**Background**
Small metal shops weld short runs of steel frames and housings and can't find enough welders. A supplier of welding equipment wants to sell them, under its own name, a cobot laser welding cell: a six-axis collaborative arm that guides a laser welding head inside the shop's laser-safe cabin. Its field technicians will install and repair it, so the arm must be our own and its spares must come from us.

**Goals**
- Weld with 2 kW of laser power, in seams up to 4 mm wide.
- Carry 10 kg at the tool flange, welding head included, with its centre 100 mm off the face.
- Reach at least 1.15 m from shoulder to wrist, and repeat within ±0.05 mm.
- Let a person teach the arm by hand with the cabin open, the beam certain to be dead and the arm no faster than 250 mm/s.
- Let the welder change the optics' protective glass without tools.
- Let a technician take out the laser source without touching the arm.

**Constraints**
- Volume: 120 a year. A mid-priced product: cost matters, but not before uptime.
- Two people move the whole cell between cabins, through doors 1.1 m wide. Mass at most 350 kg. It must not tip with the arm stretched out.
- Supply: 230 V single-phase, 63 A.
- The laser source is chosen: 19 inch rack format (IEC 60297), 133 mm high, body 440 mm wide and 650 mm deep, 35 kg, 6 kW input, QBH fibre connector.
- Tool flange: ISO 9409-1-50-4-M6.
- Indoors up to 35 °C, with welding fume and grinding dust.
- We are a machine builder with a sheet-metal and machining shop. We have no machine that takes a welded frame, and tooling must pay back at this volume.

The designer's answer:

**What the arm's reach does to the cart**

The load is 10 kg, 100 mm off the flange. With the arm level and the tool axis across it, the load hangs 610 + 585 + 112 = 1,307 mm from the shoulder. It alone asks 98 N × 1.307 m = 128 N·m. With the links' own weight I estimate 277 N·m at the shoulder and 125 N·m at the elbow. If the wrist bends so that the load lies as far out as it can, the lever grows to 1,435 mm and both figures rise by about 13 N·m.

That moment also tries to tip the cell. A separate arm stand with its wheels 0.3 m from the middle must weigh 290 / (9.81 × 0.3) = 99 kg with arm and load just to balance, and about half of that would be ballast. Laser and chiller together weigh 90 kg, so I let one wheeled cabinet carry them and the arm. The arm stands 155 mm behind the front and the rack units sit at the rear. Their weight alone holds 90 × 9.81 × 0.616 m = 544 N·m about the front wheels, against at most 290.

**Packing the cabinet**

Laser, chiller and arm controller stacked need 133 + 355 + 307 = 795 mm, and there are 586 mm between floor and top frame. So the chiller and laser sit one above the other at the rear, and the controller stands in front of them behind a door. Both rack units slide out through the rear wall, away from the arm.

The switchgear gets a shut housing on the rear of the deck. Its 70 W leave through the sheet at roughly 15 K, so it needs no vents that would let in fume and dust. The chiller needs air: 5.8 kW at a rise of 15 K is 0.32 m³/s. It comes through filters behind both slotted side panels at about 1.8 m/s and leaves at the rear.

The frame is 40 × 40 × 3 mm square tube, welded, with skins of 1.5 mm steel sheet stitched on. The operator's console hangs on the right side, where it costs width but keeps the deck free.

**A true seat on a welded frame**

The 15 mm arm plate warps when it is welded in, and we can't machine it afterwards. A turned steel seat, 188 mm across, therefore stands on it on three pads, which can't rock or be bent by the plate. Three M12 screws at 35 kN each hold 3 × 35 kN × 0.15 × 0.078 m = 1,230 N·m by friction, against a peak of 420.

**Six joints from three drives**

Planetary gears are cheaper, but 3 arcminutes of play is 1.1 mm at 1.3 m, far too much for a laser seam. I take strain-wave gears with frameless 48 V motors, and hollow shafts for the wiring.

- Base and shoulder share the large drive: 3.3 N·m × 120 × 0.72 = 285 N·m from the motor, rated 280, peak 420. The base axis is vertical and carries no weight, only acceleration.
- The elbow has the medium drive: 1.8 × 100 × 0.75 = 135 N·m, peak 200.
- The three wrist joints share the small one, rated 31 N·m, peak 55. The load asks 98 N × 0.24 m = 24 N·m of the first and 98 × 0.212 = 21 of the second. The flange joint needs less, as the load lies near its axis.

The gears bear 281, 140 and 51 N·m as a lasting mean. The brakes sit on the motor shafts; the shoulder's 4.5 N·m becomes 540 N·m through the gear. A crossed-roller bearing in each joint takes the tilting load. Each drive is a cartridge that slides into its housing, so a technician changes it whole.

**Links and seams**

The upper arm is aluminium tube, 108 mm outside with a 5 mm wall. Strength doesn't settle it: 420 N·m gives 12 MPa at the bored ends. With a fifth of the wall lost to screw holes and a notch factor of 4 that is 12 / 0.8 × 4 = 60 MPa, against about 95 that 6061-T6 bears in fatigue. Stiffness does, as an 80 × 5 mm tube would bend 2.6 times as far. The forearm is 84 × 5 mm.

Seams that never part are bonded, pinned and screwed. The six at the joints' outputs come apart: two rims, centred and pinned, are wedged face to face by a split clamp. I estimate that friction holds 660 N·m at the large ones, still to be tested.

**Moving the beam, not the arm**

A seam 4 mm wide needs the spot swung across it. Weaving the 4.3 kg head by ±2 mm at 50 Hz takes 4.3 × 314² × 0.002 = 850 N, which no wrist can give. Two small galvanometer mirrors in the head do it instead. With a 200 mm focusing lens, ±0.36° of mirror swing covers 5 mm. The focus lies 11 mm beyond the copper tip.

The head's body is milled from one aluminium block, so that mirrors, splitter and focusing lens are seated in one piece, and water runs through it. A 45° wedge keeps the head upright while the flange points down and forward. The protective glass sits in a drawer whose captive thumb screw is also its knob.

**Hoses outside, wires inside**

The joints' bores are 14, 12 and 8 mm. The power and signal cores pass through them singly, with a slack turn at every joint's output but the elbow's. Fibre, water and gas need a 32 mm sleeve, which can't follow. It runs outside, from a gland in the deck over a holder near the elbow to the head.

**Keeping the beam dead**

Three two-channel safety relays do the switching. In teach mode the laser has neither mains nor interlock, and the arm moves only while the pendant's enabling switch is held.

**What 120 a year allows**

Sheet is laser-cut and bent, with no stamping dies. Joint housings and the elbow are sand-cast in A356 and milled at their seats, since a pattern is cheap. Gear cases, flanges and hubs are turned from 6061. Only the joint caps get moulds; they have 2.5 mm walls, ribs, screw bosses and 0.6° of draft. Motors, gears, bearings, brakes, encoders, optics, laser, chiller and controller are bought.

**Assembly and service**

The frame and skins are welded and coated first, then the bought units go in. Drives are built as cartridges and put into their housings, and the arm grows outward from the foot with the cores threaded at each seam. Each joint's cap goes on once its cores are plugged in. The head is built apart in clean air and bolted on.

**Check against the brief**

- 2 kW: met by the source as it stands, but less would reach the head through the fibre coupler asked for below; how much less is still to be worked out. The source sheds 6 − 2 = 4 kW of heat, and the chiller takes 4.5. How warm the head's optics get at full power is to be tested.
- Seam width 4 mm: met, 5 mm. In the tip's bore, of 6 mm radius, the beam's edge comes at most about 4 mm off centre.
- Payload 10 kg: missed as lasting motion in the outermost wrist pose, at about 290 N·m against 280 at the shoulder and 138 against 135 at the elbow. Both are far below peak. With the tool axis across, 277 against 280 is too close to call met until the links are weighed. With the 4.3 kg head fitted, the shoulder needs about 210. When the full load stands still there, the controller must be programmed to close both brakes, which hold 540 N·m and 2.5 × 100 = 250. It must let the drives move the load in that pose for at most eight minutes in ten and rest it on the brakes for the other two, so that the motors' heat averages that of a steady 290 × √0.8 = 259 N·m and 138 × √0.8 = 123. Toward the end of the eight minutes they run warmer, at the elbow with up to (138 / 135)² = 1.04 times the heat that it bears without a pause; whether the windings stand that is to be tested. The rests don't spare the shoulder's gear, whose mean of 281 N·m counts only while it turns; how much lighter work must come between has to be worked out.
- Reach 1.15 m: met, 1.195 m to the first wrist axis and 1.307 m to the last.
- ±0.05 mm: to be tested. One step of the 19-bit output encoder is 0.016 mm at full reach.
- Teaching: dead beam met by the circuit as drawn, with its failure rate still to be calculated; 250 mm/s to be tested, once the controller is ordered with a safety-rated limit on speed as well as on joints and space.
- Glass without tools: met.
- Laser source out without touching the arm: missed in part. It slides out through the rear, but its fibre must first be unplugged at the head and freed from the sleeve along the arm. A fibre coupler in the cabinet must let it part there; its room, price, cooling and loss from the 2 kW have to be worked out.
- Door 1.1 m: met, 0.98 m from junction box to stop button, arm parked within the width. Four braked casters, good for 200 kg each, carry the cell; whether two people push it easily is to be tested.
- Mass 350 kg: about 295 kg by estimate, to be weighed.
- Tipping: met with the arm at rest, to the front by the sum above. To the side the wheels stand at least 0.304 m from the middle, and 295 × 9.81 × 0.304 = 880 N·m holds against about 290. In motion the shoulder's brake can throw 540 N·m or more onto the cart, so an emergency stop at full reach must be tested before anyone works beside the cell. If a wheel lifts, the cabinet must get feet that wind down outside the wheels, as the brake grips a slow arm just as hard. Where they fit has to be worked out, as the casters swing about 24 mm out beyond the side walls and 39 mm beyond the rear one.
- 63 A: met, 9.5 kW / 230 V = 41 A, and about 43 A at peak.
- Rack format and tool flange: met, with 450 mm between the rails for the 440 mm body, and four M6 on a 50 mm circle.
- 35 °C and dust: to be tested. The switchgear housing reaches about 50 °C, and the chiller's margin of 0.5 kW must hold in air at 35 °C. At the housing's 50 °C the 50 A breaker carries less than its rating: its maker's curve must allow 43 A, or a larger one must go in.
- No machining after welding: met.
- Cost and tooling payback: not costed. The bought parts must be priced, and the three cap moulds set against printed caps at 240, 120 and 360 a year.
- Repair and spares: the arm is our own and its drives come out whole; which bought motors, gears and bearings we must stock is still to be settled.

Three points stay open. The sleeve's tightest bends are about 100 mm in radius and must be checked against the fibre's limit; if that is larger, the sleeve must be made longer and its holder moved to widen them. Joint travel is limited by the controller alone, with no hard stops. A fault in plain software could tear the cores or crush the teacher against the cabinet, so the controller is bought with safety-rated limits on joints and space. They know each joint only by what its drive board reports of both encoders, so a board's own fault must show in that report; how has still to be worked out. Whether they stop the arm in time must be tested before release. The fibre's slack turn passes so close over the arm controller that the sockets on top would catch it when the controller is drawn out. It must get a holder that keeps it clear of them without a tighter bend. The holder's place has to be worked out together with the coupler's, which changes the turn. The model still lacks this holder, the fibre coupler and the wind-down feet.

design.py (build123d, millimetres) builds the pieces and their assembly, and ends with product, the parts list, where each made piece names the folder of its shop programs. Its other words: bodies: what moves as one, the first standing still; joins: how the copies of a body hold; joints: a tree, each at 0 in the pose drawn; couples: gears, screws, belts and cables; cables: drawn only; order: each copy with the way it comes from, and how far; show: about six seconds of the product at work; yearly: how many are made in a year; spec: the ratings, loads, sizes and flows of such a product; drives: what moves each axis; tools: tool points with their payload. Part 1 of 5:

FILE: design.py
"""Mobile laser welding workstation: a six-axis collaborative arm with a wobble head on a wheeled cabinet."""

import math
from collections import defaultdict, namedtuple
from dataclasses import dataclass, replace

from build123d import *


# ---------------------------------------------------------------- Threads and screw heads
PITCH = {3: 0.5, 4: 0.7, 5: 0.8, 6: 1.0, 8: 1.25, 10: 1.5, 12: 1.75}
CLEARANCE = {3: 3.4, 4: 4.5, 5: 5.5, 6: 6.6, 8: 9, 10: 11, 12: 13.5}
CAP_HEAD = {3: (5.5, 2.5), 4: (7, 3), 5: (8.5, 4), 6: (10, 5), 8: (13, 6), 10: (16, 8), 12: (18, 10)}  # ISO 4762: head, key
BUTTON_HEAD = {3: (5.7, 1.65, 2), 4: (7.6, 2.2, 2.5), 5: (9.5, 2.75, 3), 6: (10.5, 3.3, 4)}  # ISO 7380: head, height, key
SUNK_HEAD = 2.24  # ISO 10642: head over thread
CLINCH_HOLE, STANDOFF_HOLE, STANDOFF_L = 6.4, 7.1, 10  # M5 self-clinching parts
SLIP, PRESS, BOND = 0.03, 0.02, 0.06  # on the diameter: pilot's play, interference, room for adhesive
PLAY = 0.1  # on the diameter of the large spigots
SOFT_PRESS, HUB_PRESS = 0.2, 0.035  # on the diameter: rubber parts; r5 seats of the rotor shaft in H7 hubs
LEAD_IN, EDGE = 0.5, 0.3

# ---------------------------------------------------------------- Arm
SHOULDER_HEIGHT, SHOULDER_OFFSET = 180, 183
UPPER_ARM, ELBOW_OFFSET, FOREARM = 610, 145, 585
WRIST = 112  # J4 to J5, J5 to J6, and J6 to the tool face
POSE = dict(base=6, shoulder=22, elbow=112.5, wrist_1=-88.5, wrist_2=-9, flange=-9.5)

# The five lasting seams of cone and tubes: a spigot bonded in a socket, with a dowel and a row of radial countersunk screws
Seam = namedtuple("Seam", "outer spigot bore depth screw length inset count")
LARGE_SEAM = Seam(146, 136, 120, 11, 5, 12, 6.1, 10)
TUBE_SEAM = Seam(108, 99, 85, 10, 4, 10, 5.2, 8)
SMALL_SEAM = Seam(84, 76, 64, 7.5, 3, 10, 3.9, 8)
UPPER_ROOT, FOREARM_ROOT = TUBE_SEAM._replace(inset=9), SMALL_SEAM._replace(inset=7)  # on the long spigots
PIN_L, PIN_PROUD = 10, 3


class Coupling(namedtuple("Coupling", "outer rim waist spigot bore depth width screw length")):
    """A seam that comes apart, at each joint's output: two rims, piloted and pinned, that a split clamp wedges face to face. z runs from the link's shoulder.

    The two screws pull with 6, 3.5 and 1.8 kN, which the flank turns into 42, 24 and 12 kN along the axis. Peak bending takes 14.5, 8.7 and 3.4 kN of that,
    and friction alone carries 660, 300 and 105 N m, against peaks of 420, 200 and 55.
    """

    lip = property(lambda c: c.width / 4)
    face = property(lambda c: c.width / 2)
    screw_x = property(lambda c: (c.outer + c.rim + CLAMP_ROOM) / 4)
    screw_y = property(lambda c: CLAMP_SPLIT / 2 + c.screw + 1)
    pocket = property(lambda c: CAP_HEAD[c.screw][0] + 1.5)

    def flank(self, d):
        """The point of the wedge's flank at that diameter."""
        return d, self.width - self.lip + (self.waist + CLAMP_ROOM - d) / 2 * math.tan(math.radians(CLAMP_FLANK))


CLAMP_FLANK, CLAMP_ROOM, CLAMP_SPLIT, NECK_WEB, ELBOW_CLAMP_TURN = 20, 1.5, 2, 5, 30
LARGE_COUPLING = Coupling(146, 123, 114, 108, 92, 11, 16, 5, 20)
MEDIUM_COUPLING = Coupling(118, 98.5, 91, 86, 72, 9, 13, 4, 16)
SMALL_COUPLING = Coupling(84, 68.5, 62, 59, 48, 7.5, 11, 3, 12)

CASE_FLANGE, CLAMP_PILOT, RUNNING_GAP = 3, 1, 0.5
ROLLER_Z = CLAMP_PILOT - CASE_FLANGE  # outer face of the crossed-roller bearing
NIP = 0.03  # their seats are matched to the measured rings, which stand proud by this and are squeezed
PRELOAD_GAP, BEARING_LIP = 2, 1.5  # behind the shaft's rear bearing, for a wave spring; the shoulders of both its seats
CAST_WALL, SKIRT, SKIRT_PLAY = 4, 3, 0.2  # the housing's skirt hides the gear case's bearing ring
CAP_WALL, CAP_CROWN, CAP_LIP, CAP_SEAT, CAP_RIB = 2.5, 1.5, 3, 2.5, 1
DRAFT = math.tan(math.radians(0.6))
GASKET_T, GASKET_GAP = 2, 1.35
CASE_CORD = 1.5  # of the O-ring round the gear case
GEAR_SCREW_COUNT, GEAR_RELIEF = 16, 1
MOTOR_SCREW_COUNT, MOTOR_THREAD, FLUTE = 6, 6, 14  # M3, in flutes along the motor case
SEAL_W, TUBE_SEAL_W, TUBE_SEAT, DOWEL, CLIP_LAND = 3.5, 4, 10, 4, 2
REAR_PILOT, BRAKE_PILOT, COVER_GRIP = 2.5, 1.5, 14.5
ENCODER_T, READER_GAP, READER_PIN, TAIL_W = 2.5, 0.5, (2, 6), 4
BOARD_T, BOARD_GAP, BOARD_BOSS, HIGH_PILLAR, PILLAR_STUD, PILLAR_AF = 1.6, 3, 7, 10, 10, 5
# All sockets of a drive board face the cap. The mouth of each power socket stands at the floor of a notch, in which its plug hangs free
NECK_PLUG, BRIDGE, MOTOR_PLUG, SHAFT_PLUG, PILLAR_ANGLE = 0, 60, 120, 240, 24  # angles from the neck
SHAFT_SIGNALS, ENCODER_PLUG, BRAKE_PLUG, NECK_SIGNALS = 175, 210, 290, 327
# Keyed and latched power plugs, single row, right-angled, one core to a contact. mouth, reach: from the socket's pins to its mouth, and to the back of its plug
Plug = namedtuple("Plug", "name pitch mouth reach axis height hole core")
HEAVY_PLUG = Plug("Mega-Fit", 5.7, 14, 27, 4, 10, 1.8, 2.6)  # 23 A a contact, cores to 4 mm2; the bus has two of 2.5 mm2 a pole
LIGHT_PLUG = Plug("Ultra-Fit", 3.5, 9, 18, 3, 8.5, 1.3, 2)  # 14 A a contact, cores to 1.3 mm2; the bus has one of 1.3 mm2 a pole
BUS_SIGNALS, SIGNAL_AXIS, TOP_PLUG_H = 2.5, 2.2, 7.3  # the four signal cores together; their plugs and the upright ones are JST GH
CORE_PITCH, SLEEVE_L, SHAFT_FLAT = 3, 6, 0.7
# A rotor's bearings, and what goes with them: lip seal (bore, outside), DIN 471 circlip (groove, thickness), wave spring (strip, free height, N as fitted),
# and the bore in the wave generator in which that circlip is opened, eyes and all
Bearing = namedtuple("Bearing", "name bore outside width seal clip spring clip_room")
WIDE_BEARING = Bearing("6805", 25, 37, 7, (28, 35), (22, 1.2), (0.45, 3.2, 85), 34)
SLIM_BEARING = Bearing("6803", 17, 26, 5, (19, 27), (14.3, 1), (0.3, 2.9, 40), 23)


@dataclass(frozen=True)
class Joint:
    """One size of joint. z runs from the housing's face to the cap, x along the neck. All inside the housing is."""

    name: str
    housing: str
    barrel: float
    length: float
    slant: float  # of the cap's seam
    cap_round: float
    neck_z: float
    neck_length: float
    neck_blend: float
    neck: tuple  # a seam or a coupling
    output: Coupling
    clamp: float  # thickness of the clamp ring
    roller: tuple  # crossed-roller bearing: name, bore, outside, width
    case: float  # the gear case's pilot in the housing
    ledge: float  # where its bearing ring stands on the housing
    screw: int  # case and ring gear
    count: int  # of the screws in case and output flange
    case_circle: float
    gear: tuple  # size, ratio, ring's outside, width, bolt circle, lip
    cup: tuple  # outside, length, boss, its bore, bolt circle, screw, count
    hub_z: float  # the face that the cup is bolted to
    bearing: Bearing
    tube: tuple  # outside, bore
    tail: tuple  # its bearing: name, outside
    motor: tuple  # stator's outside, bore, length, rotor's bore
    lead: float  # outside of one phase lead: 3.3, 2 and 0.8 mm2
    lead_rise: float  # radius at which the phase leads pass the board
    can: float
    can_circle: float
    brake: tuple  # outside, height
    board: float
    bridge: tuple  # the transistors' patch on the board: inner radius, length, width
    plugs: tuple  # at the shaft, at the neck, of the motor
    lengths: tuple  # of the screws for case, ring gear, cup, output flange, brake and motor case
    rating: tuple  # watts, motor's N m, brake's N m, continuous and peak N m at the output
    grams: tuple  # stator, rotor, ring gear, cup, wave generator, crossed-roller bearing, brake

    out = property(lambda j: CASE_FLANGE + j.clamp + RUNNING_GAP + j.output.width)
    mouth = property(lambda j: j.barrel - 2)
    bearing_ring = property(lambda j: j.barrel - 2 * SKIRT)
    case_thread = property(lambda j: j.lengths[0] - j.clamp - CASE_FLANGE - j.ledge)
    ledge_end = property(lambda j: j.ledge + j.case_thread + j.screw + 1)
    roller_pitch = property(lambda j: (j.roller[1] + j.roller[2]) / 2)
    roller_end = property(lambda j: ROLLER_Z + j.roller[3])
    gear_room = property(lambda j: (j.roller_pitch + j.roller[2]) / 2)
    output_boss = property(lambda j: j.roller_pitch - 2)
    output_circle = property(lambda j: j.roller[1] - 16)
    groove = property(lambda j: j.case - 1.6 * CASE_CORD)
    groove_z = property(lambda j: j.ledge + 4)
    output_floor = property(lambda j: j.output.depth - j.out)
    hub_nose = property(lambda j: j.tube[0] + 10)
    cup_boss = property(lambda j: (j.cup[5] + 1) / 2)
    wall_z = property(lambda j: j.hub_z + j.cup[1])
    gear_z = property(lambda j: j.wall_z - j.gear[3])
    motor_circle = property(lambda j: (j.gear[2] + j.case - 1) / 2)
    flute_z = property(lambda j: j.gear_z + j.lengths[5] - MOTOR_THREAD)
    seal_z = property(lambda j: j.wall_z + GEAR_RELIEF)
    front_z = property(lambda j: j.seal_z + SEAL_W + 1)  # the fixed bearing
    wall_end = property(lambda j: j.front_z + j.bearing.width)
    stator_z = property(lambda j: j.wall_end + BEARING_LIP + RUNNING_GAP)
    can_end = property(lambda j: j.stator_z + j.motor[2] + 1 + REAR_PILOT)
    rear_z = property(lambda j: j.can_end - BEARING_LIP - PRELOAD_GAP)  # the floating bearing
    brake_z = property(lambda j: j.can_end + j.bearing.width)
    brake_end = property(lambda j: j.brake_z + j.brake[1])
    encoder = property(lambda j: j.bearing.bore + 13)
    reader_z = property(lambda j: j.brake_end + READER_GAP + BOARD_T)
    tail_z = property(lambda j: j.brake_end + 5.5)
    tube_end = property(lambda j: j.tail_z + TAIL_W + LEAD_IN)
    cover_z = property(lambda j: j.brake_z + BRAKE_PILOT)
    cover_end = property(lambda j: j.tail_z + 2.5)
    board_z = property(lambda j: j.cover_end + BOARD_GAP)
    board_top = property(lambda j: j.board_z + BOARD_T)
    cap_z = property(lambda j: j.board_top + HIGH_PILLAR)
    shaft_seat = property(lambda j: j.bearing.bore - 2)
    cam_z = property(lambda j: j.gear_z + 0.5)
    clip_z = property(lambda j: j.cam_z - j.bearing.clip[1] - 0.1)
    shaft_z = property(lambda j: j.clip_z - CLIP_LAND)
    nose_z = property(lambda j: j.shaft_z - RUNNING_GAP - TUBE_SEAL_W)
    tube_seal = property(lambda j: j.bearing.clip_room + 1)
    lead_radius = property(lambda j: j.motor[0] / 2 - 2 * j.lead)
    lead_hole = property(lambda j: 2.3 * j.lead)
    sleeve = property(lambda j: 3 * j.lead)
    brake_disc = property(lambda j: j.motor[0] - 8 * j.lead)
    neck_rise = property(lambda j: j.can / 2 + 4)
    shaft_pins = property(lambda j: j.tube[0] / 2 + 5.5 + j.plugs[0].reach)
    neck_pins = property(lambda j: j.neck_rise - 3 * j.plugs[1].core - j.plugs[1].reach)
    motor_pins = property(lambda j: j.lead_rise - 3 * j.lead - j.plugs[2].reach)
    shaft_signals = property(lambda j: j.tube[0] / 2 + 14)
    neck_signals = property(lambda j: j.board / 2 - 11)
    top_plugs = property(lambda j: j.board / 2 - 9)


# The gears are catalogue cup sets of the high-torque series. Sizes 32, 25 and 17 bear 281, 140 and 51 N m as a lasting mean and 459, 204 and 70 at peak.
# At 72 to 75 % efficiency the motors give 285, 135 and 34 N m without a pause; level, with 10 kg 100 mm off the flange, shoulder and elbow need 277 and 125.
LARGE = Joint("Large", "Large housing", barrel=150, length=170, slant=18, cap_round=13, neck_z=77.5, neck_length=81, neck_blend=0, neck=LARGE_SEAM, output=LARGE_COUPLING,
              clamp=5, roller=("RB8016", 80, 120, 16), case=124, ledge=20, screw=5, count=12, case_circle=133, gear=(32, 120, 110, 14, 100, 90), cup=(82, 42, 52, 26, 40, 8, 8), hub_z=18,
              bearing=WIDE_BEARING, tube=(17, 14), tail=("6703", 23), motor=(106, 64, 40, 36), lead=3, lead_rise=60, can=123, can_circle=114, brake=(104, 16),
              board=125, bridge=(20.5, 12, 37), plugs=(HEAVY_PLUG, HEAVY_PLUG, HEAVY_PLUG), lengths=(40, 22, 16, 25, 25, 30),
              rating=(1000, 3.3, 4.5, 280, 420), grams=(1340, 420, 430, 110, 360, 700, 780))
MEDIUM = Joint("Medium", "Medium housing", barrel=122, length=154, slant=22, cap_round=15, neck_z=70, neck_length=73, neck_blend=7, neck=TUBE_SEAM, output=MEDIUM_COUPLING,
               clamp=5, roller=("RA8008", 80, 96, 8), case=100, ledge=12, screw=4, count=12, case_circle=107.5, gear=(25, 100, 85, 10, 75, 67), cup=(63, 34, 40, 20, 30, 6, 8), hub_z=13,
               bearing=WIDE_BEARING, tube=(15, 12), tail=("6702", 21), motor=(82, 50, 40, 32), lead=2.5, lead_rise=52, can=99, can_circle=89, brake=(80, 14),
               board=101, bridge=(20.5, 12, 37), plugs=(LIGHT_PLUG, HEAVY_PLUG, HEAVY_PLUG), lengths=(30, 16, 12, 20, 20, 25),
               rating=(570, 1.8, 2.5, 135, 200), grams=(780, 210, 190, 80, 150, 110, 400))
SMALL = Joint("Small", "Small housing", barrel=88, length=122, slant=21, cap_round=11, neck_z=47.5, neck_length=46, neck_blend=0, neck=SMALL_SEAM, output=SMALL_COUPLING,
              clamp=4, roller=("RA5008", 50, 66, 8), case=71, ledge=11, screw=3, count=8, case_circle=76, gear=(17, 100, 60, 6.5, 54, 48), cup=(44, 26.5, 27.2, 10, 19, 5, 6), hub_z=10,
              bearing=SLIM_BEARING, tube=(10, 8), tail=("6700", 15), motor=(50, 30, 22, 21), lead=2, lead_rise=37, can=68, can_circle=60, brake=(52, 14),
              board=73, bridge=(13.5, 8, 25), plugs=(LIGHT_PLUG, LIGHT_PLUG, LIGHT_PLUG), lengths=(25, 12, 10, 16, 20, 25),
              rating=(170, 0.45, 0.8, 31, 55), grams=(150, 35, 70, 30, 50, 80, 150))
SIZES = (LARGE, MEDIUM, SMALL)
# Where the next joint's output sits straight on the neck, that ends in a coupling
BASE_JOINT, WRIST_JOINT = replace(LARGE, housing="Base housing", neck=LARGE_COUPLING), replace(SMALL, housing="Wrist housing", neck=SMALL_COUPLING)

FOOT_D, FOOT_BORE, FOOT_PLATE, FOOT_CIRCLE, FOOT_DOWEL = 188, 120, 14, 168, 8
FOOT_HEIGHT = SHOULDER_HEIGHT - LARGE.neck_z - LARGE.out
CONE_LENGTH, LONG_SPIGOT, TUBE_WALL = 60, 20, 5
UPPER_TUBE_Z = LARGE.neck_length + CONE_LENGTH
UPPER_TUBE_L = UPPER_ARM - MEDIUM.neck_length - UPPER_TUBE_Z
ELBOW_X, ELBOW_Z, ELBOW_FULL, ELBOW_WALL, ELBOW_BORE = ELBOW_OFFSET - MEDIUM.neck_z - MEDIUM.out, 82, 2.1, 5, 95
FOREARM_TUBE_L = FOREARM - SMALL.neck_length - ELBOW_Z
Link = namedtuple("Link", "name root tip length turn")  # turn: of the far seam's dowel about the tube
UPPER, FORE = Link("Upper", UPPER_ROOT, TUBE_SEAM, UPPER_TUBE_L, 0), Link("Forearm", FOREARM_ROOT, SMALL_SEAM, FOREARM_TUBE_L, 180)
BAND_T, BAND_OVER = 0.8, 1
LIGHT_RING_D, LIGHT_RING_BORE, LIGHT_RING_W, LIGHT_GROOVE = 86, 80, 10, 76
TOOL_LENGTH = WRIST - SMALL.neck_z - SMALL.out
TOOL_BOSS, TOOL_CIRCLE, TOOL_RECESS, TOOL_DOWEL = 63, 50, 31.5, 6  # ISO 9409-1-50-4-M6
TOOL_FLOOR, TOOL_PORT_Z, TOOL_TAPER = 18, 20, 78
TOOL_MODULE = (40, 5)
TEACH_BUTTONS, TOOL_SOCKET = (-100, -160), 150  # angles round the flange

STRAP_T, STRAP_W, STRAP_EAR, STRAP_HOLE, STRAP_GAP = 2.5, 16, 24, 15, 3
LINER_T, LINER_W = 2, 22
UPPER_CLAMPS, FOREARM_CLAMPS = ((162, 12), (367, 3)), ((154, -10), (410, 8))  # place along the link, turn
HOLDER_R, HOLDER_POST_D, HOLDER_POST_L, HOLDER_OPEN = 22, 10, 62, -100

# ---------------------------------------------------------------- Head: x to the right, y back from the screen, z up from the top face
HEAD_W, HEAD_D, HEAD_H, HEAD_EDGE = 100, 88, 106, 3
HEAD_TILT, FLANGE_IN_HEAD = 45, (38, 150, -15)
COVER_T, COVER_SPIGOT, COVER_WALL, COVER_SCREW_X, COVER_CHAMFER = 8, 8, 4, 39, 1.5
RECESS, RECESS_Y = (HEAD_W - 4, HEAD_H - 2 * COVER_WALL), 20  # takes the chamber's lid and the cover's spigot
LID_T, LID_GASKET, LID_SQUEEZE, LID_SCREWS = 3, 1, 0.15, ((-42, -30), (42, -14), (-42, -86), (42, -86))
SCREEN_W, SCREEN_H, SCREEN_Z, DISPLAY, DISPLAY_T, BEZEL = 72, 76, -51, 82, 12, 2.5
VENT_X, VENT_L, VENT_Z, VENT_PITCH, VENT_W, VENT_DEPTH = 23, 34, -97, 3.5, 2, 1
OPTIC_X, OPTIC_Y = -18, 38  # camera, lens and nozzle
FIBRE_X, FIBRE_Y, BEAM_Z = 30, 68, -48
CHAMBER_TOP, CHAMBER_LOW, CHAMBER_LEFT, CHAMBER_HALF = -22, -78, -42, 15
SPLITTER, MIRROR, GALVO_D, GALVO_NOSE = (44, 28, 4), (27, 24, 2.8), 28, 20
GALVO_EARS, GALVO_FLANGE, GALVO_TAIL, GALVO_SWING = 38, 3, 8, 2  # slotted ears, and a tail with spanner flats
SPLITTER_ROOM_Y, MIRROR_ROOM_Y = OPTIC_Y + SPLITTER[1] / 2, HEAD_D - 4
GALVO_X_L, GALVO_Y_L = HEAD_W / 2 + FIBRE_X - GALVO_NOSE, HEAD_H + BEAM_Z - GALVO_NOSE
WATER_Y, WATER_Z, WATER_X = 72, (-84, -98), -2
DISPLAY_LEAD = (-38, -14)
BODY_SCREWS, BODY_DOWELS = ((-28, -28), (-10, -28), (-28, -92), (40, -92)), ((-19, -28), (28, -92))
APERTURE, LENS_D, LENS_T, RING_THREAD, RING_T, FINE = 22, 30, 5, 32, 4, 1
COLLIMATOR_D, COLLIMATOR_L, COLLIMATOR_THREAD, SOCKET_THREAD, LENS_Z, THREAD_L = 38, 50, 33, 34, 3, 8
SOCKET_PILOT, SOCKET_LOCK_Z = (32.5, 30), 34  # the fibre's socket is tightened onto the tube's end and centred by this pilot, H7/g6; the arm's stand-off sets the focus
COLLIMATOR_CROWN, LENS_CONTACT = 33.7, 27  # radius of an F75 plano-convex silica lens; the circle on which its crown lies in the cone of its seat
CAMERA_THREAD, C_MOUNT, CAMERA_Z, CAMERA = 25, 25.4, 50, (54, 38, 38)
CAMERA_TOP, CAMERA_PLUG_X, CAMERA_PLUG_L = CAMERA_Z + 21 + CAMERA[2], 12, 28
LOCK_RING, TWIST_RING, SCREW_COVER = (35, 5), (26, 36, 5), (14, 1.5)
BLOCK_W, BLOCK_H, BLOCK_SCREWS = 56, 52, ((-23, -12), (23, -12), (-23, 20), (23, 20))
BLOCK_PILOT, BLOCK_CORD = (33, 4), 2
FOCUS_SEAT, FOCUS_THREAD, FOCAL_LENGTH, GAS_Z = 26, 6, 200, -35  # the lens sits so far up in the body that the focus lies 11 beyond the tip
DRAWER_W, DRAWER_H, DRAWER_L, DRAWER_Z, DRAWER_FACE, DRAWER_T, DRAWER_SCREW = 36, 12, 42, -22, 32, 3, (22, -16)
DRAWER_NOSE, THUMB_THREAD = 1, 3.5
WINDOW_D, WINDOW_T, WINDOW_SEAL, WINDOW_SQUEEZE = 25.4, 4, 2.5, 0.35
NOZZLE_D, NOZZLE_L, NOZZLE_THREAD, NOZZLE_COLLAR, NOZZLE_TAPER, NOZZLE_STEP, NOZZLE_END = 33, 98, 28, (36, 44), 80, 87, 26
TIP_D, TIP_L, TIP_THREAD, TIP_BORE = 24, 15, 20, 12
PLATE_W, PLATE_H, PLATE_T, PLATE_TOP = 144, 86, 10, -22
ADAPTER_W, ADAPTER_UP, ADAPTER_DOWN, ADAPTER_T, ADAPTER_SCREWS, ADAPTER_DOWELS = 56, 58, 42, 10, (-30, 42), (-37, 51)
CHEEK_T, CHEEK_LOW, CHEEK_SCREWS, CHEEK_DOWEL = 8, -66, (-30, -60), -42
LAMP_X, LAMP_Y, LAMP_Z, LAMP_BASE, LAMP_CLAMP = 80, 76, -69, 14, (24, 24, 18)
LAMP_FOOT, LAMP_FOOT_X, LAMP_SCREW_SPOTS = (40, 4, 44), 4, ((17.5, 7), (-11, 17))  # screws: from the lamp's axis, above and below
NECK_D, NECK_RIB, NECK_PITCH = 10, 0.6, 4
GOOSENECK = ((0, 0, -16), (-2, 0, -56), (-14, 0, -93), (-43, 0, -127), (-82, 0, -148), (-122, 0, -154), (-161, 0, -150), (-195, -2, -132), (-216, -4, -111), (-226, 3, -100), (-228, 17, -104))

# ---------------------------------------------------------------- Cabinet: the front face is y = 0
WIDTH, DEPTH, SILL, DECK = 800, 1040, 140, 820
HOOD_Y, HOOD_TOP = 760, 1125
SHEET, BEND_R, STOUT_SHEET = 1.5, 2, 2
HOOD_W = WIDTH - 2 * (SHEET + BEND_R)
SECTION, SECTION_WALL, SECTION_R = 40, 3, 4
PAD, CASTER_HOLES, CASTER_PLATE, WHEEL_D, WHEEL_W, CASTER_TRAIL = (110, 90, 10), (80, 60), 4, 100, 32, 34
CASTER_TURNS, PEDAL_REACH = (168, 48, 90, 90), 85  # the long pedals stand out beyond the walls when they are turned outward
FRAME_X, FRAME_FRONT, FRAME_BACK, FRAME_LOW, FRAME_TOP = WIDTH / 2 - SHEET, 20, DEPTH - SHEET, SILL + PAD[2], DECK - SHEET
FLOOR_Z = FRAME_LOW + SECTION + STOUT_SHEET
ARM_Y, ARM_PLATE_D, ARM_PLATE_T, ARM_CABLE_HOLE = 155, 220, 15, 40
ARM_PLATE_Y = FRAME_FRONT + SECTION + ARM_PLATE_D / 2
SEAT_T, SEAT_CIRCLE, SEAT_PAD, SEAT_SINK = 20, 156, (28, 1), 13  # the machined disc between the welded plate and the arm's foot
DOOR_X, DOOR_W, DOOR_LOW, DOOR_H, DOOR_GAP, DOOR_FLANGE, DOOR_TAB = 10, 600, 165, 400, 1.5, 15, (60, 40, 10)
LATCH_X, LATCH_Z, LATCH_FACE, LATCH_HOLE, LATCH_DEPTH, LATCH_THROW = 210, 494, (32, 92), (26, 84), 14, 3
DOOR_STOP_X, DOOR_HOOK, HOOK_BEND, FLANGE_CUT = 100, (60, 30, 3, 18.5), 40, 30  # hook: width, on the door, behind the sill, bent leg
SILL_TIE, SILL_TIE_Z = (40, 4), 157  # length, thickness
STAY_EYE, STAY_HOLE, STAY_Z = 20, 12, (545, 600)  # the eyes of the door's stay, on the door and over it
CONSOLE = ((WIDTH / 2, DECK), (430, DECK), (516, 488), (WIDTH / 2, 408))
CONSOLE_L, PANEL_AT, PANEL, PANEL_PROUD = 300, 122, (230, 176), 16
BUTTON_AT, BUTTON_PITCH, BUTTON_HOLE = 270, 90, 22.5
HOOK_Y, HOOK_AT, HOOK_L, INSERT = 40, 70, 96, (6, 10)
SIDE_PANEL, SIDE_PANEL_AT, PANEL_LAP, LOUVRE = (560, 480), (660, 470), 24, (72, 9, 15)
REAR_PANEL, REAR_PANEL_Z = (720, 326), 958  # over the switchgear
RACK_W, RACK_HOLES, RACK_OPENING, RACK_BODY, RACK_RAIL, RACK_DEPTH, RACK_EAR = 482, 465, 450, 440, (40, 8), 650, 3  # 19 inch rack, IEC 60297
RACK_X = (RACK_OPENING + RACK_RAIL[0]) / 2
# On the inner ends, water to the left and leads to the right: the source's water, the optics' water or the fibre; interlock, signals, mains
RACK_SOCKETS, CONTROLLER_SOCKETS = (-195, -165, -125, -95, 110, 145, 185), (-150, -110, 110, 150)
CHILLER_H, LASER_H, SHELF_H, SHELF_WINDOW = 355, 133, 359, (250, 270)
CONTROLLER, CONTROLLER_Y, CONTROLLER_FEET = (410, 235, 307), 190, (360, 180)
LIGHT_BAR, LIGHT_BAR_Z, LIGHT_BAR_SCREWS, LIGHT_BAR_LEAD = (670, 8, 14), 970, 480, 305
GEAR_PLATE, GEAR_FOOT, GEAR_SCREWS, RAIL_L, RAIL_Z = (644, 260), 30, (-200, 0, 200), 640, 1020
RAIL_SCREWS, RAIL_PITCH = 5, 150
MODULES = {"Main breaker": (36, 85, 70), "Branch breaker": (18, 85, 70), "Contactor": (45, 80, 85), "Safety relay": (23, 100, 112), "Control supply": (40, 125, 113),
           "Mirror driver": (70, 110, 110), "Terminal block": (50, 60, 48), "Weld controller": (105, 110, 60), "Gas valve": (30, 70, 55)}
RAIL_ROW = ("Terminal block", "Main breaker", *["Branch breaker"] * 2, "Control supply", *["Safety relay"] * 3, *["Contactor"] * 3, "Terminal block", "Mirror driver", "Weld controller", "Gas valve")
BEACON_AT, DECK_POST_AT, DECK_POST = (306, 900), (205, 243), (30, 58)
BEACON_CIRCLE = 34  # three screws from below
MONITOR_AT, MONITOR, MONITOR_Z = (-272, 430), (200, 26, 156), 32
PENDANT_AT, PENDANT, PENDANT_Z, PENDANT_TURN = (204, 818), (204, 112, 15), 67, 13
PENDANT_STOP_AT, ENABLING_SWITCH = (-72, 20), (50, 6, 10)
JUNCTION_BOX, JUNCTION_AT = (52, 80, 66), (815, 1066)
STAND_SCREWS = 50  # two from below hold the monitor, and two the pendant's stand
GLAND_SLOPE, GLAND_L, GLAND_FLANGE, GLAND_SCREWS = 30, 70, (130, 78, 4), (100, 62)  # where the bundle leaves the deck
BUNDLE_AT, HOOD_HOLES, GROMMET_HOLE, BUNDLE_D = (10, 400), ((-300, 900), (300, 900)), 64, 32
FIBRE_BEND = 200  # radius of the fibre's turn in the cabinet
CORD_AT, CORD_HOLE, CORD_D, EARTH_AT = (972, 222), 25, 15, (-190, 930)  # the cord is H07BN4-F 3G6, for 63 A
GAS_INLET_Z, INTERLOCK_Z, MODE_SWITCH_Z, PENDANT_SOCKET_AT = 280, 340, 700, (972, 640)
KEY_NOTCH = (3.2, 13)  # IEC 60947-5-1, against turning: width, and reach from the hole's middle
MAIN_SWITCH_AT, MAIN_SWITCH, SWITCH_PLATE, SWITCH_SCREWS = (970, 980), (70, 70, 66), (64, 4), 48  # in the rear housing's left end


# ================================================================ Sketches, holes and patterns
ABOVE, BELOW = (Align.CENTER, Align.CENTER, Align.MIN), (Align.CENTER, Align.CENTER, Align.MAX)
FLIP = Rot(180, 0, 0)
HoleNote = namedtuple("HoleNote", "place d depth tap pitch tap_depth countersink ream")
HOLE_TABLE = []  # every drilled hole, as on a drawing
BORE_TABLE = []  # flat-bottomed bores that are milled: place, diameter, depth, thread, pitch, thread's depth


def outline(points, plane=Plane.XY):
    """A closed outline through (u, v) or (u, v, corner): a positive corner is a radius, a negative one a chamfer."""
    spots = [Vector(*p[:2]) for p in points]
    corners = []
    for k, (point, here) in enumerate(zip(points, spots)):
        size = point[2] if len(point) > 2 else 0
        back, on = (spots[k - 1] - here).normalized(), (spots[(k + 1) % len(spots)] - here).normalized()
        half = math.radians(back.get_angle(on)) / 2
        run = size / math.tan(half) if size > 0 else -size
        crest = here + (back + on).normalized() * (size / math.sin(half) - size) if size > 0 else None
        corners.append((here + back * run, crest, here + on * run))
    edges = []
    for (start, crest, end), following in zip(corners, corners[1:] + corners[:1]):
        if (end - start).length > 1e-6:
            edges.append(Edge.make_three_point_arc(start, crest, end) if crest is not None else Edge.make_line(start, end))
        if (following[0] - end).length > 1e-6:
            edges.append(Edge.make_line(end, following[0]))
    return plane * Face(Wire(edges))


def half_section(points):
    """The section of a turned piece, from (diameter, z[, corner])."""
    return outline([(d / 2, *rest) for d, *rest in points], Plane.XZ)


def folded(points, thickness, plane):
    """The section of bent sheet: one face runs through (u, v[, inner radius]), and the metal lies on its left."""
    spots = [Vector(*p[:2]) for p in points]
    ways = [(b - a).normalized() for a, b in zip(spots, spots[1:])]
    near, far = [], []
    for point, here, before, after in zip(points, spots, ways[:1] + ways, ways + ways[-1:]):
        middle = (before + after).normalized()
        other = here + Vector(-middle.Y, middle.X) * (thickness / middle.dot(before))
        radii = (0, 0) if len(point) < 3 else (point[2] + thickness, point[2]) if before.cross(after).Z > 0 else (point[2], point[2] + thickness)
        near.append((here.X, here.Y, radii[0]))
        far.append((other.X, other.Y, radii[1]))
    return outline(near + far[::-1], plane)


def facing(origin, normal, across=None):
    """A place whose z points along normal."""
    return Plane(origin, x_dir=across, z_dir=normal).location


def bolt_circle(diameter, count, z, start=0, turn=Rot(0, 0, 0)):
    return [Rot(0, 0, start + 360 * k / count) * Pos(diameter / 2, 0, z) * turn for k in range(count)]


def radial(diameter, angle, z):
    return Rot(0, 0, angle) * Pos(diameter / 2, 0, z) * Rot(0, 90, 0)


def seam_places(seam, diameter, frame=Pos(0, 0, 0)):
    """The radial screws of a seam whose shoulder is the frame's z = 0."""
    return [frame * radial(diameter, 360 * (k + 0.5) / seam.count, seam.inset) for k in range(seam.count)]


def end_pin(seam, frame=Pos(0, 0, 0)):
    """The dowel in a spigot's end, which clocks it in an output flange."""
    return frame * Pos((seam.spigot + seam.bore) / 4, 0, seam.depth - RUNNING_GAP)


def end_pin_d(seam):
    return min(seam.screw, DOWEL)


def cross_pin(seam, diameter, frame=Pos(0, 0, 0)):
    """The radial dowel that clocks a bonded seam."""
    return frame * radial(diameter, 180, seam.inset)


def four(width, depth):
    return [(a * width / 2, b * depth / 2) for b in (-1, 1) for a in (-1, 1)]


def cut_holes(places, d, depth, tap=0, pitch=0, tap_depth=0, countersink=0, ream=False):
    """Holes that run from each place along its -z, and end in the drill's point."""
    mouth = [(countersink + 0.4, 0.2), (d, (d - countersink) / 2)] if countersink else [(tap, 0.2), (tap, -tap_depth), (d, -tap_depth)] if tap else [(d, 0.2)]
    tool = Solid.revolve(half_section([(0, 0.2), *mouth, (d, -depth), (0, -depth - 0.3 * d)]), 360, Axis.Z)
    add([tool.moved(place) for place in places], mode=Mode.SUBTRACT)
    HOLE_TABLE.extend(HoleNote(place, d, depth, tap, pitch, tap_depth, countersink, ream) for place in places)


def tapped(places, size, engaged, pitch=None):
    """Threads for screws that go in by engaged; the tap runs two pitches further, and the drill two more."""
    pitch = pitch or PITCH[size]
    cut_holes(places, round(size - pitch + 0.01, 1), engaged + 4 * pitch, size, pitch, engaged + 2 * pitch)


def tapped_through(places, size, wall, pitch=None):
    tapped(places, size, wall + 0.3, pitch)


def clearance(places, size, wall, countersunk=False):
    cut_holes(places, CLEARANCE[size], wall + 0.5, countersink=SUNK_HEAD * size * countersunk)


def reamed(places, d, depth):
    cut_holes(places, d, depth, ream=True)


def bored(place, d, depth):
    add(ring(0, d, -depth, 0).moved(place), mode=Mode.SUBTRACT)
    BORE_TABLE.append((place, d, depth, 0, 0, 0))


def fine_thread(place, d, pitch, engaged):
    depth = engaged + 2.5 * pitch
    add(turned([(0, 0), (d, 0), (d, -engaged - 0.5 * pitch), (d - pitch, -engaged - 0.5 * pitch), (d - pitch, -depth), (0, -depth)]).moved(place), mode=Mode.SUBTRACT)
    BORE_TABLE.append((place, d - pitch, depth, d, pitch, engaged + 0.5 * pitch))


def spigot(seam, length=None):
    """Section points of a seam's spigot, or of a coupling's waist, rim and pilot, from the shoulder at z = 0."""
    length = length or seam.depth - RUNNING_GAP
    root = [(seam.spigot - PLAY, 0)]
    if isinstance(seam, Coupling):
        root = [(seam.waist, 0), (seam.waist, seam.lip), (seam.rim, seam.lip), (seam.rim, seam.face), (seam.spigot - PLAY, seam.face)]
    return [*root, (seam.spigot - PLAY, length, -LEAD_IN), (seam.bore, length)]


def ream_end_pin(seam, frame=Pos(0, 0, 0)):
    reamed([end_pin(seam, frame)], end_pin_d(seam) - PRESS, PIN_L - PIN_PROUD + 1)


def ream_cross_pin(seam, frame=Pos(0, 0, 0), socket=False):
    """Tight in the spigot, a slip fit in the socket."""
    outside, bore, fit = (seam.outer, seam.spigot, PRESS) if socket else (seam.spigot, seam.bore, -PRESS)
    reamed([cross_pin(seam, outside, frame)], seam.screw + fit, (outside - bore) / 2 + 2)


def turned(points):
    """A round solid, from (diameter, z[, corner])."""
    with BuildPart() as part:
        revolve(half_section(points), Axis.Z)
    return part.part


def ring(bore, outside, z0, z1, edge=0):
    return turned([(bore, z0, -edge), (outside, z0, -edge), (outside, z1, -edge), (bore, z1, -edge)])


# ================================================================ Standard parts
def socket_screw(d, length, head, key, top, sunk):
    with BuildPart() as screw:
        revolve(half_section([(0, -length), (d, -length, -0.12 * d), *head, (0, top)]), Axis.Z)
        with BuildSketch(Plane.XY.offset(top)):
            RegularPolygon(key / 2, 6, major_radius=False)
        extrude(amount=-sunk, mode=Mode.SUBTRACT)
    return screw.part


def make_cap_screw(d, length):
    head, key = CAP_HEAD[d]
    return socket_screw(d, length, [(d, 0), (head, 0), (head, d, -0.1 * d)], key, d, 0.55 * d)


def make_countersunk_screw(d, length):
    return socket_screw(d, length, [(d, (1 - SUNK_HEAD) * d / 2), (SUNK_HEAD * d, 0)], BUTTON_HEAD[d][2], 0, 0.4 * d)


def make_button_screw(d, length):
    head, height, key = BUTTON_HEAD[d]
    return socket_screw(d, length, [(d, 0), (head, 0), (head, 0.15 * height), (0.85 * head, 0.55 * height), (1.3 * key, height)], key, height, 0.6 * height)


def make_set_screw(d, length):
    return socket_screw(d, length, [(d, 0)], d / 2, 0, 0.45 * d)


def make_dowel(d, length):
    return turned([(0, 0), (d, 0, -0.1 * d), (d, length, -0.1 * d), (0, length)])


def hexagon_nut(bore, across, height):
    with BuildPart() as nut:
        with BuildSketch():
            RegularPolygon(across / 2, 6, major_radius=False)
            Circle(bore / 2, mode=Mode.SUBTRACT)
        extrude(amount=height)
    return nut.part


def make_hex_screw(d, length):
    with BuildPart() as screw:
        add(hexagon_nut(d - 1, 13, 5.3))
        revolve(half_section([(0, -length), (d, -length, -0.12 * d), (d, 5.3), (0, 5.3)]), Axis.Z)
    return screw.part


def make_nut():
    return hexagon_nut(6, 10, 5.2)


def make_panel_nut():
    return hexagon_nut(22, 27, 4)


def make_gland_nut():
    return hexagon_nut(CORD_HOLE, 30, 4)


def make_clinch_nut():
    return turned([(5, -0.9), (CLINCH_HOLE, -0.9), (CLINCH_HOLE, 0), (8.7, 0), (8.7, 2), (5, 2)])


def make_insert():
    return ring(5, INSERT[0], -INSERT[1], 0)


def make_standoff():
    return ring(5, STANDOFF_HOLE, 0, STANDOFF_L)


def make_high_pillar():
    with BuildPart() as part:
        with BuildSketch():
            RegularPolygon(PILLAR_AF / 2, 6, major_radius=False)
        extrude(amount=HIGH_PILLAR)
        Cylinder(1.5, PILLAR_STUD, align=BELOW)
        with Locations((0, 0, HIGH_PILLAR)):
            Hole(1.5, 7)
    return part.part


# ================================================================ Joint: housing and cap
def neck_frame(j):
    return facing((j.neck_length, 0, j.neck_z), (1, 0, 0), (0, 0, 1))


def cap_plane(j, offset=0.0):
    """The slanted seam: it passes 3 above the neck, and falls to the far side."""
    slant = math.radians(j.slant)
    height = j.neck_z + j.neck.outer / 2 + 3 - j.barrel / 2 * math.tan(slant)
    return Plane((0, 0, height), x_dir=(math.cos(slant), 0, math.sin(slant)), z_dir=(-math.sin(slant), 0, math.cos(slant))).offset(offset)


def case_places(j, z):
    return bolt_circle(j.case_circle, j.count, z, 180 / j.count, FLIP)


def case_pin(j, z):
    return Pos(-j.case_circle / 2, 0, z) * FLIP


def housing_skin(j):
    with BuildPart() as skin:
        revolve(half_section([(0, 0), (j.mouth, 0), (j.barrel, 4), (j.barrel, j.length), (0, j.length)]), Axis.Z)
        with BuildSketch(Plane(neck_frame(j))):
            Circle(j.neck.outer / 2)
        extrude(amount=-j.neck_length)
        if j.neck_blend:
            fillet([e for e in skin.edges() if e.geom_type == GeomType.BSPLINE], j.neck_blend)
    return skin.part


def housing_room(j, stock=2):
    """The cored hollow, with stock on the gear case's seat. The ledge of that seat runs on across the neck."""
    inside, skirt, pilot, ledge = j.barrel - 2 * CAST_WALL, j.bearing_ring - 2 * stock, j.case - 2 * stock, j.ledge - stock
    bore, throat = j.neck.bore, []
    if isinstance(j.neck, Coupling):
        bore = j.neck.rim - 3
        throat = [(j.neck.bore, -NECK_WEB), (bore, -NECK_WEB - (bore - j.neck.bore) / 2)]
    with BuildPart() as room:
        add(turned([(0, 40), (j.neck.bore, 40), *throat, (bore, -j.neck_length), (0, -j.neck_length)]).moved(neck_frame(j)))
        Cylinder(j.neck_length - 2, j.ledge_end, align=ABOVE, mode=Mode.SUBTRACT)
        revolve(half_section([(0, -30), (skirt, -30), (skirt, ledge, 2), (pilot, ledge), (pilot, j.ledge_end - 1), (inside, j.ledge_end - 1 + (inside - pilot) / 2),
                              (inside, j.length + 10), (0, j.length + 10)]), Axis.Z)
    return room.part


def make_housing(j):
    skirt = j.bearing_ring + SKIRT_PLAY
    with BuildPart() as housing:
        add(housing_skin(j))
        split(bisect_by=cap_plane(j), keep=Keep.BOTTOM)
        add(turned([*spigot(j.neck), (j.neck.bore, 0)]).moved(neck_frame(j)))
        add(housing_room(j), mode=Mode.SUBTRACT)
        revolve(half_section([(0, 0), (skirt + 2 * EDGE, 0), (skirt, EDGE), (skirt, j.ledge), (j.case, j.ledge, -LEAD_IN), (j.case, j.ledge_end + 3), (0, j.ledge_end + 3)]), Axis.Z, mode=Mode.SUBTRACT)
        tapped(case_places(j, j.ledge), j.screw, j.case_thread)
        reamed([case_pin(j, j.ledge)], j.screw - PRESS, PIN_L - PIN_PROUD + 1)
        if isinstance(j.neck, Coupling):
            ream_end_pin(j.neck, neck_frame(j))
        else:
            tapped_through(seam_places(j.neck, j.neck.spigot, neck_frame(j)), j.neck.screw, (j.neck.spigot - j.neck.bore) / 2)
            ream_cross_pin(j.neck, neck_frame(j))
    return housing.part


def pillar_places(j, z):
    return bolt_circle(j.can_circle, 3, z, PILLAR_ANGLE)


def cap_dome(j, wall=0.0):
    """The cap's outside, or the room inside a wall of that thickness; it has the barrel's diameter at the middle of the seam."""
    middle, top = cap_plane(j).origin.Z, j.length - CAP_CROWN - wall
    side = [(j.barrel - 2 * wall - 2 * (z - middle) * DRAFT, z) for z in (0, top)]
    return turned([(0, 0), side[0], (*side[1], j.cap_round - wall), (j.barrel / 3, j.length - wall, 150), (0, j.length - wall)])


def cap_pins(j):
    """The recesses of the three screw heads."""
    seat = j.cap_z + CAP_SEAT
    return [turned([(0, seat), (6.4, seat), (6.4 + 2 * (j.length + 1 - seat) * DRAFT, j.length + 1), (0, j.length + 1)]).moved(place) for place in pillar_places(j, 0)]


def make_cap(j):
    lip, wall = j.barrel / 2 - CAST_WALL - 0.9, j.barrel / 2 - CAP_WALL + 1
    with BuildPart() as cap:
        add(cap_dome(j))
        add(cap_dome(j, CAP_WALL), mode=Mode.SUBTRACT)
        split(bisect_by=cap_plane(j, GASKET_GAP), keep=Keep.TOP)
        for angle in range(45, 360, 90):  # ribs that guide the cap into the housing
            seam = cap_plane(j, GASKET_GAP).intersect(Axis(Vector(lip, 0).rotate(Axis.Z, angle), (0, 0, 1))).Z + 1.5
            top = j.length - CAP_CROWN - j.cap_round / 2
            rib = [(lip - 1.8, seam - CAP_LIP - 2.5), (lip - 0.1, seam - CAP_LIP - 2.5), (lip, seam), (wall, seam), (wall - 1.5, top), (lip - 2.4, top + 4)]
            taper = [(side * (CAP_RIB / 2 + rise * DRAFT), seam - 6 + rise) for side, rise in ((-1, 0), (1, 0), (1, 90), (-1, 90))]
            blank = extrude(outline(rib, Plane.XZ), 3, both=True, mode=Mode.PRIVATE) & extrude(outline(taper, Plane.YZ), j.barrel, both=True, mode=Mode.PRIVATE)
            add(blank.rotate(Axis.Z, angle))
        boss = j.length - CAP_CROWN - 1
        add([turned([(0, j.cap_z), (10, j.cap_z), (10 + 2 * (boss - j.cap_z) * DRAFT, boss), (0, boss)]).moved(place) for place in pillar_places(j, 0)])
        add(cap_pins(j), mode=Mode.SUBTRACT)
        with Locations(*pillar_places(j, j.cap_z + CAP_SEAT)):
            Hole(CLEARANCE[3] / 2, CAP_SEAT)
    return cap.part


def make_cap_gasket(j):
    stretch = 1 / math.cos(math.radians(j.slant))
    with BuildPart() as gasket:
        with BuildSketch():
            Ellipse((j.barrel / 2 - 0.3) * stretch, j.barrel / 2 - 0.3)
            Ellipse((j.barrel / 2 - CAST_WALL) * stretch, j.barrel / 2 - CAST_WALL, mode=Mode.SUBTRACT)
        extrude(amount=GASKET_T)
    return gasket.part


# ================================================================ Joint: the turned pieces of the drive cartridge
def cup_places(j, z):
    return bolt_circle(j.cup[4], j.cup[6], z)


def gear_places(j, z):
    return bolt_circle(j.gear[4], GEAR_SCREW_COUNT, z, 180 / GEAR_SCREW_COUNT)


def motor_places(j, z):
    return bolt_circle(j.motor_circle, MOTOR_SCREW_COUNT, z)


def flute_places(j, z):
    return bolt_circle(j.motor_circle + FLUTE - 6, MOTOR_SCREW_COUNT, z)


def retainer_places(bearing, z):
    return bolt_circle(bearing.outside + 10, 3, z, 30, FLIP)


def can_places(j, z):
    return bolt_circle(j.can_circle, 3, z, 30)


def brake_places(j, z):
    return bolt_circle(j.brake[0] - 8, 3, z, 45)


def end_cover_places(j, z):
    return bolt_circle(j.can_circle, 3, z, 80)


def reader_places(j, z):
    return bolt_circle(j.encoder + 9, 2, z, 75)


def reader_pins(j, z):
    return bolt_circle(j.encoder + 9, 2, z, 15)


def output_places(j, z):
    return bolt_circle(j.output_circle, j.count, z, 0, FLIP)


def dowel_place(j):
    return Rot(0, 0, 180 / j.count) * Pos(j.output_circle / 2, 0, ROLLER_Z)


def lead_place(j, z):
    return Rot(0, 0, MOTOR_PLUG) * Pos(j.lead_radius, 0, z)


def lead_slots(j, count):
    """Open toward the rim, the first over the motor's leads."""
    near, half = j.lead_radius - j.sleeve / 2, j.sleeve / 2 + 1.5
    slot = outline([(near, -half, half), (j.barrel / 2, -half), (j.barrel / 2, half), (near, half, half)], Plane.XY.offset(j.brake_z))
    return [Rot(0, 0, MOTOR_PLUG + 360 * k / count) * slot for k in range(count)]

def make_gear_case(j):
    """The crossed-roller bearing sits in a ring with a wall of 12, 10 or 8, which is screwed straight onto the housing's ledge. The O-ring lies behind that."""
    roller, lip, pilot, groove_end = j.roller[2], j.gear[5] + SLIP, j.case - PLAY, j.groove_z + round(1.33 * CASE_CORD, 1)
    with BuildPart() as case:
        revolve(half_section([
            (roller, -CASE_FLANGE, -0.3), (j.output.outer, -CASE_FLANGE), (j.output.outer, -SKIRT_PLAY), (j.bearing_ring, -SKIRT_PLAY), (j.bearing_ring, j.ledge, -LEAD_IN), (pilot, j.ledge, 0.4),
            (pilot, j.groove_z), (j.groove, j.groove_z), (j.groove, groove_end), (pilot, groove_end), (pilot, groove_end + 3), (j.case - 1, groove_end + 5), (j.case - 1, j.gear_z),
            (lip, j.gear_z, -0.3), (lip, j.hub_z + 1 + (j.gear_room - j.gear[5]) / 2), (j.gear_room, j.hub_z + 1), (j.gear_room, j.roller_end - NIP), (roller, j.roller_end - NIP)]), Axis.Z)
        clearance(case_places(j, -CASE_FLANGE), j.screw, CASE_FLANGE + j.ledge)
        reamed([case_pin(j, j.ledge) * FLIP], j.screw + PRESS, PIN_PROUD + 1.5)
        tapped(gear_places(j, j.gear_z), j.screw, j.lengths[1] - j.gear[3])
        tapped(motor_places(j, j.gear_z), 3, MOTOR_THREAD)
    return case.part


def motor_case_blank(j):
    seat, stator, pilot, floor, skirt = j.bearing.outside, j.motor[0] + BOND, j.gear[2] + SLIP, j.wall_end + BEARING_LIP, j.case - 1
    step = [(skirt, j.flute_z), (j.can, j.flute_z)] if j.can < skirt else []
    return turned([(pilot, j.gear_z, -0.3), (skirt, j.gear_z), *step, (j.can, j.can_end, -0.3), (stator, j.can_end, -LEAD_IN), (stator, j.stator_z), (j.motor[0] - 6, j.stator_z), (j.motor[0] - 6, floor),
                   (seat - 3, floor), (seat - 3, j.wall_end), (seat, j.wall_end), (seat, j.front_z + 1, -0.3), (pilot, j.front_z + 1)])


def make_motor_case(j):
    """Its skirt centres on the ring gear and closes on the gear case with flange sealant, so that the wave generator enters the cup last."""
    with BuildPart() as case:
        add(motor_case_blank(j))
        with Locations(*flute_places(j, j.flute_z)):
            Cylinder(FLUTE / 2, j.can_end - j.flute_z, align=ABOVE, mode=Mode.SUBTRACT)
        clearance([place * FLIP for place in motor_places(j, j.gear_z)], 3, j.flute_z - j.gear_z)
        tapped_through(retainer_places(j.bearing, j.front_z + 1), 3, j.bearing.width - 1 + BEARING_LIP)
        tapped(can_places(j, j.can_end), 3, 9)
    return case.part


def make_bearing_retainer(bearing):
    """It centres on the fixed bearing's outer ring, clamps it against its shoulder and holds the lip seal; z = 0 is the face of that ring."""
    seal, front, seat = bearing.seal[1], -SEAL_W - 1, bearing.outside + SLIP
    with BuildPart() as retainer:
        revolve(half_section([(seal, front, -0.3), (bearing.outside + 19, front, -0.3), (bearing.outside + 19, 1), (seat, 1, -0.3), (seat, NIP),
                              (bearing.outside - 4, NIP), (bearing.outside - 4, -1), (seal, -1)]), Axis.Z)
        clearance(retainer_places(bearing, front), 3, 1 - front, countersunk=True)
    return retainer.part


def make_clamp_ring(j):
    face, bore, pilot = -CASE_FLANGE - j.clamp, j.output_boss + 6, j.roller[2] - SLIP
    with BuildPart() as clamp:
        revolve(half_section([(bore, face, -0.3), (j.output.outer, face, -0.3), (j.output.outer, -CASE_FLANGE), (pilot, -CASE_FLANGE), (pilot, ROLLER_Z, -0.3), (bore, ROLLER_Z)]), Axis.Z)
        clearance(case_places(j, face), j.screw, j.clamp, countersunk=True)
    return clamp.part


def make_output_hub(j):
    face, back, (tube, bore), roller = ROLLER_Z, j.roller_end - NIP, j.tube, j.roller[1]
    seat, pilot = tube - SLIP, j.cup[3] - SLIP
    # The smallest cup is centred by the output tube itself
    nose = [(pilot, j.hub_z), (pilot, j.hub_z + 3, -0.3), (seat, j.hub_z + 3, -LEAD_IN)] if j.cup[3] > tube else [(seat, j.hub_z, -LEAD_IN)]
    with BuildPart() as hub:
        revolve(half_section([
            (bore, face - 2.5, -LEAD_IN), (j.hub_nose - SLIP, face - 2.5, -LEAD_IN), (j.hub_nose - SLIP, face), (roller, face, -LEAD_IN), (roller, back),
            (j.output_boss, back), (j.output_boss, j.hub_z, -0.3), *nose, (seat, j.hub_z - TUBE_SEAT), (bore, j.hub_z - TUBE_SEAT)]), Axis.Z)
        tapped(cup_places(j, j.hub_z), j.cup[5], j.lengths[2] - j.cup_boss)
        tapped(output_places(j, face), j.screw + 1, j.lengths[3] - (face - j.output_floor))
        reamed([dowel_place(j) * FLIP], DOWEL - PRESS, 6.5)
    return hub.part


def make_output_flange(j):
    seam, mouth = j.output, Pos(0, 0, -j.out)
    rim = [(j.output_boss, seam.width), (seam.waist, seam.width, -0.3), seam.flank(seam.waist), seam.flank(seam.rim), (seam.rim, seam.face), (seam.spigot, seam.face, -0.3), (seam.spigot, seam.depth)]
    with BuildPart() as flange:
        revolve(half_section([(j.hub_nose, ROLLER_Z, -0.3), (j.output_boss, ROLLER_Z, -LEAD_IN), *[(d, z - j.out, *rest) for d, z, *rest in rim], (j.hub_nose, j.output_floor, -1)]), Axis.Z)
        clearance(output_places(j, j.output_floor), j.screw + 1, ROLLER_Z - j.output_floor)
        cut_holes([dowel_place(j)], DOWEL + 0.1, ROLLER_Z - j.output_floor + 0.5)
        reamed([end_pin(seam, mouth * Pos(0, 0, RUNNING_GAP)) * FLIP], end_pin_d(seam) + SLIP, PIN_PROUD)
    return flange.part


def seam_clamp_blank(seam):
    lip, floor = seam.waist + CLAMP_ROOM, seam.rim + CLAMP_ROOM
    return turned([(lip, EDGE, -0.3), (seam.outer, EDGE, -0.3), (seam.outer, seam.width, -0.3), (lip, seam.width, -0.3), seam.flank(lip), seam.flank(floor), (floor, seam.lip), (lip, seam.lip)])


def seam_clamp_screw(seam):
    return facing((seam.screw_x, seam.screw_y, (seam.width + EDGE) / 2), (0, 1, 0), (1, 0, 0))


def seam_clamp_pocket(seam):
    half = seam.pocket / 2
    return outline([(0.4 - half, -half, half), (3 * half, -half), (3 * half, half), (0.4 - half, half, half)], Plane(seam_clamp_screw(seam)))


def make_seam_clamp(seam):
    """One of two like halves: a screw's head lies in one end, and the other half's screw bites in the other."""
    ends = [facing((side * seam.screw_x, CLAMP_SPLIT / 2, (seam.width + EDGE) / 2), (0, -1, 0)) for side in (1, -1)]
    with BuildPart() as clamp:
        add(seam_clamp_blank(seam))
        split(bisect_by=Plane(ends[0]), keep=Keep.BOTTOM)
        extrude(seam_clamp_pocket(seam), seam.outer / 2, (0, 1, 0), mode=Mode.SUBTRACT)
        clearance(ends[:1], seam.screw, seam.screw_y - CLAMP_SPLIT / 2)
        tapped(ends[1:], seam.screw, seam.length - seam.screw_y - CLAMP_SPLIT / 2)
    return clamp.part


def make_output_tube(j, stock=0):
    """stock: what the drawn tube has on its diameter for grinding."""
    (outside, bore), start, lead = j.tube, j.hub_z - TUBE_SEAT, 0.4 + stock / 2
    with BuildPart() as tube:
        revolve(half_section([(bore, start), (outside + stock, start, -lead), (outside + stock, j.tube_end, -lead), (bore, j.tube_end, -EDGE)]), Axis.Z)
    return tube.part


def flat_side(j, z0, z1, play=0.0):
    """What lies beyond the flat that keys the wave generator or the brake's hub to the shaft."""
    return Pos(j.shaft_seat / 2 - SHAFT_FLAT - play, 0, z0) * Box(SHAFT_FLAT + 1, j.shaft_seat / 2, z1 - z0, align=(Align.MIN, Align.CENTER, Align.MIN), mode=Mode.PRIVATE)


def shaft_flats(j):
    return (j.shaft_z - 1, j.wall_z), (j.brake_z + 1, j.brake_end + 1)


def journals(j):
    return (j.front_z + EDGE, j.wall_end), (j.rear_z, j.brake_z)


def make_rotor_shaft(j, stock=0):
    """A circlip shuts the wave generator and the fixed bearing's inner ring in against the shoulder. stock: what the lathe leaves on the diameter of journals and hub seats for grinding."""
    journal, rotor, groove, nose = j.bearing.bore, j.motor[3] - BOND, j.bearing.clip[0], j.shaft_seat - PLAY
    (front, _), (rear, _), rotor_z = *journals(j), j.stator_z + 2
    seat, step, bore = journal + PRESS / 2 + stock, j.shaft_seat + HUB_PRESS + stock, j.tube[0] + 1
    with BuildPart() as shaft:
        revolve(half_section([
            (bore, j.shaft_z), (nose, j.shaft_z, -LEAD_IN), (nose, j.clip_z), (groove, j.clip_z), (groove, j.cam_z), (step, j.cam_z),
            (step, front), (seat, front, -0.3), (seat, j.wall_end), (journal + 2.5, j.wall_end), (journal + 2.5, j.stator_z),
            (rotor + 3, j.stator_z), (rotor + 3, rotor_z), (rotor, rotor_z), (rotor, rear - 2, -LEAD_IN), (journal + 2.5, rear - 2), (journal + 2.5, rear),
            (seat, rear), (seat, j.brake_z, -0.3), (step, j.brake_z), (step, j.brake_end, -0.3 - stock / 2), (bore, j.brake_end)]), Axis.Z)
        add([flat_side(j, *ends, BOND / 2) for ends in shaft_flats(j)], mode=Mode.SUBTRACT)
    return shaft.part


def rear_flange_blank(j):
    seat, lip, brake = j.bearing.outside + PRESS / 2, j.bearing.bore + 5, j.brake[0] + SLIP  # the bearing slides in its seat under the spring
    front, pilot, floor = j.can_end - REAR_PILOT, j.motor[0] + BOND - SLIP, j.brake_z - BEARING_LIP
    return turned([(seat, front, -0.3), (pilot, front, -LEAD_IN), (pilot, j.can_end), (j.can, j.can_end), (j.can, j.cover_z, -0.3),
                   (brake, j.cover_z, -0.3), (brake, j.brake_z), (lip, j.brake_z), (lip, floor), (seat, floor)])


def make_rear_flange(j):
    with BuildPart() as flange:
        add(rear_flange_blank(j))
        with Locations(*flute_places(j, j.cover_z)):
            Hole(FLUTE / 2)
        clearance(can_places(j, j.cover_z), 3, j.cover_z - j.can_end)
        for place in can_places(j, j.cover_z):
            bored(place, 6, 3.5)
        tapped_through(end_cover_places(j, j.cover_z), 3, j.cover_z - j.can_end)
        tapped_through(brake_places(j, j.brake_z), 3, j.bearing.width + REAR_PILOT)
        cut_holes([lead_place(j, j.brake_z)], j.sleeve, j.bearing.width + REAR_PILOT + 0.5)
    return flange.part


def end_cover_blank(j, top):
    brake, room, seat, lip = j.brake[0] + SLIP, j.encoder + 17, j.tail[1], j.tail_z + TAIL_W + 0.2
    return turned([(brake, j.cover_z, -LEAD_IN), (j.can, j.cover_z, -0.3), (j.can, top), (seat - 2, top), (seat - 2, lip), (seat, lip), (seat, j.tail_z, -0.3),
                   (room, j.tail_z), (room, j.brake_end + 3), (brake, j.brake_end + 3)])


def make_end_cover(j):
    """It stands on the rear flange, round the brake and clear of the encoders. It holds the tube's tail bearing, carries board and cap, and takes the transistors' heat."""
    with BuildPart() as cover:
        add(end_cover_blank(j, j.board_z))
        with BuildSketch(Plane.XY.offset(j.cover_end)):
            Circle(j.barrel / 2)
            Circle(j.tail[1] / 2 + 2, mode=Mode.SUBTRACT)
            with Locations(*pillar_places(j, 0)):
                Circle(BOARD_BOSS / 2, mode=Mode.SUBTRACT)
        extrude(amount=BOARD_GAP, mode=Mode.SUBTRACT)
        with Locations((0, 0, j.board_z)):
            Hole(j.tail[1] / 2 + 3, RUNNING_GAP)
        extrude(lead_slots(j, 3), j.board_z - j.brake_z, (0, 0, 1), mode=Mode.SUBTRACT)
        clearance(end_cover_places(j, j.cover_end), 3, j.cover_end - j.cover_z)
        for place in end_cover_places(j, j.cover_end):
            bored(place, 6, j.cover_end - j.cover_z - COVER_GRIP)
        tapped(pillar_places(j, j.board_z), 3, PILLAR_STUD - BOARD_T)
    return cover.part


Socket = namedtuple("Socket", "plug contacts angle pins way")  # pins: their radius; way: 1 if the mouth looks outward


def bus_contacts(plug):
    return 4 if plug is HEAVY_PLUG else 2
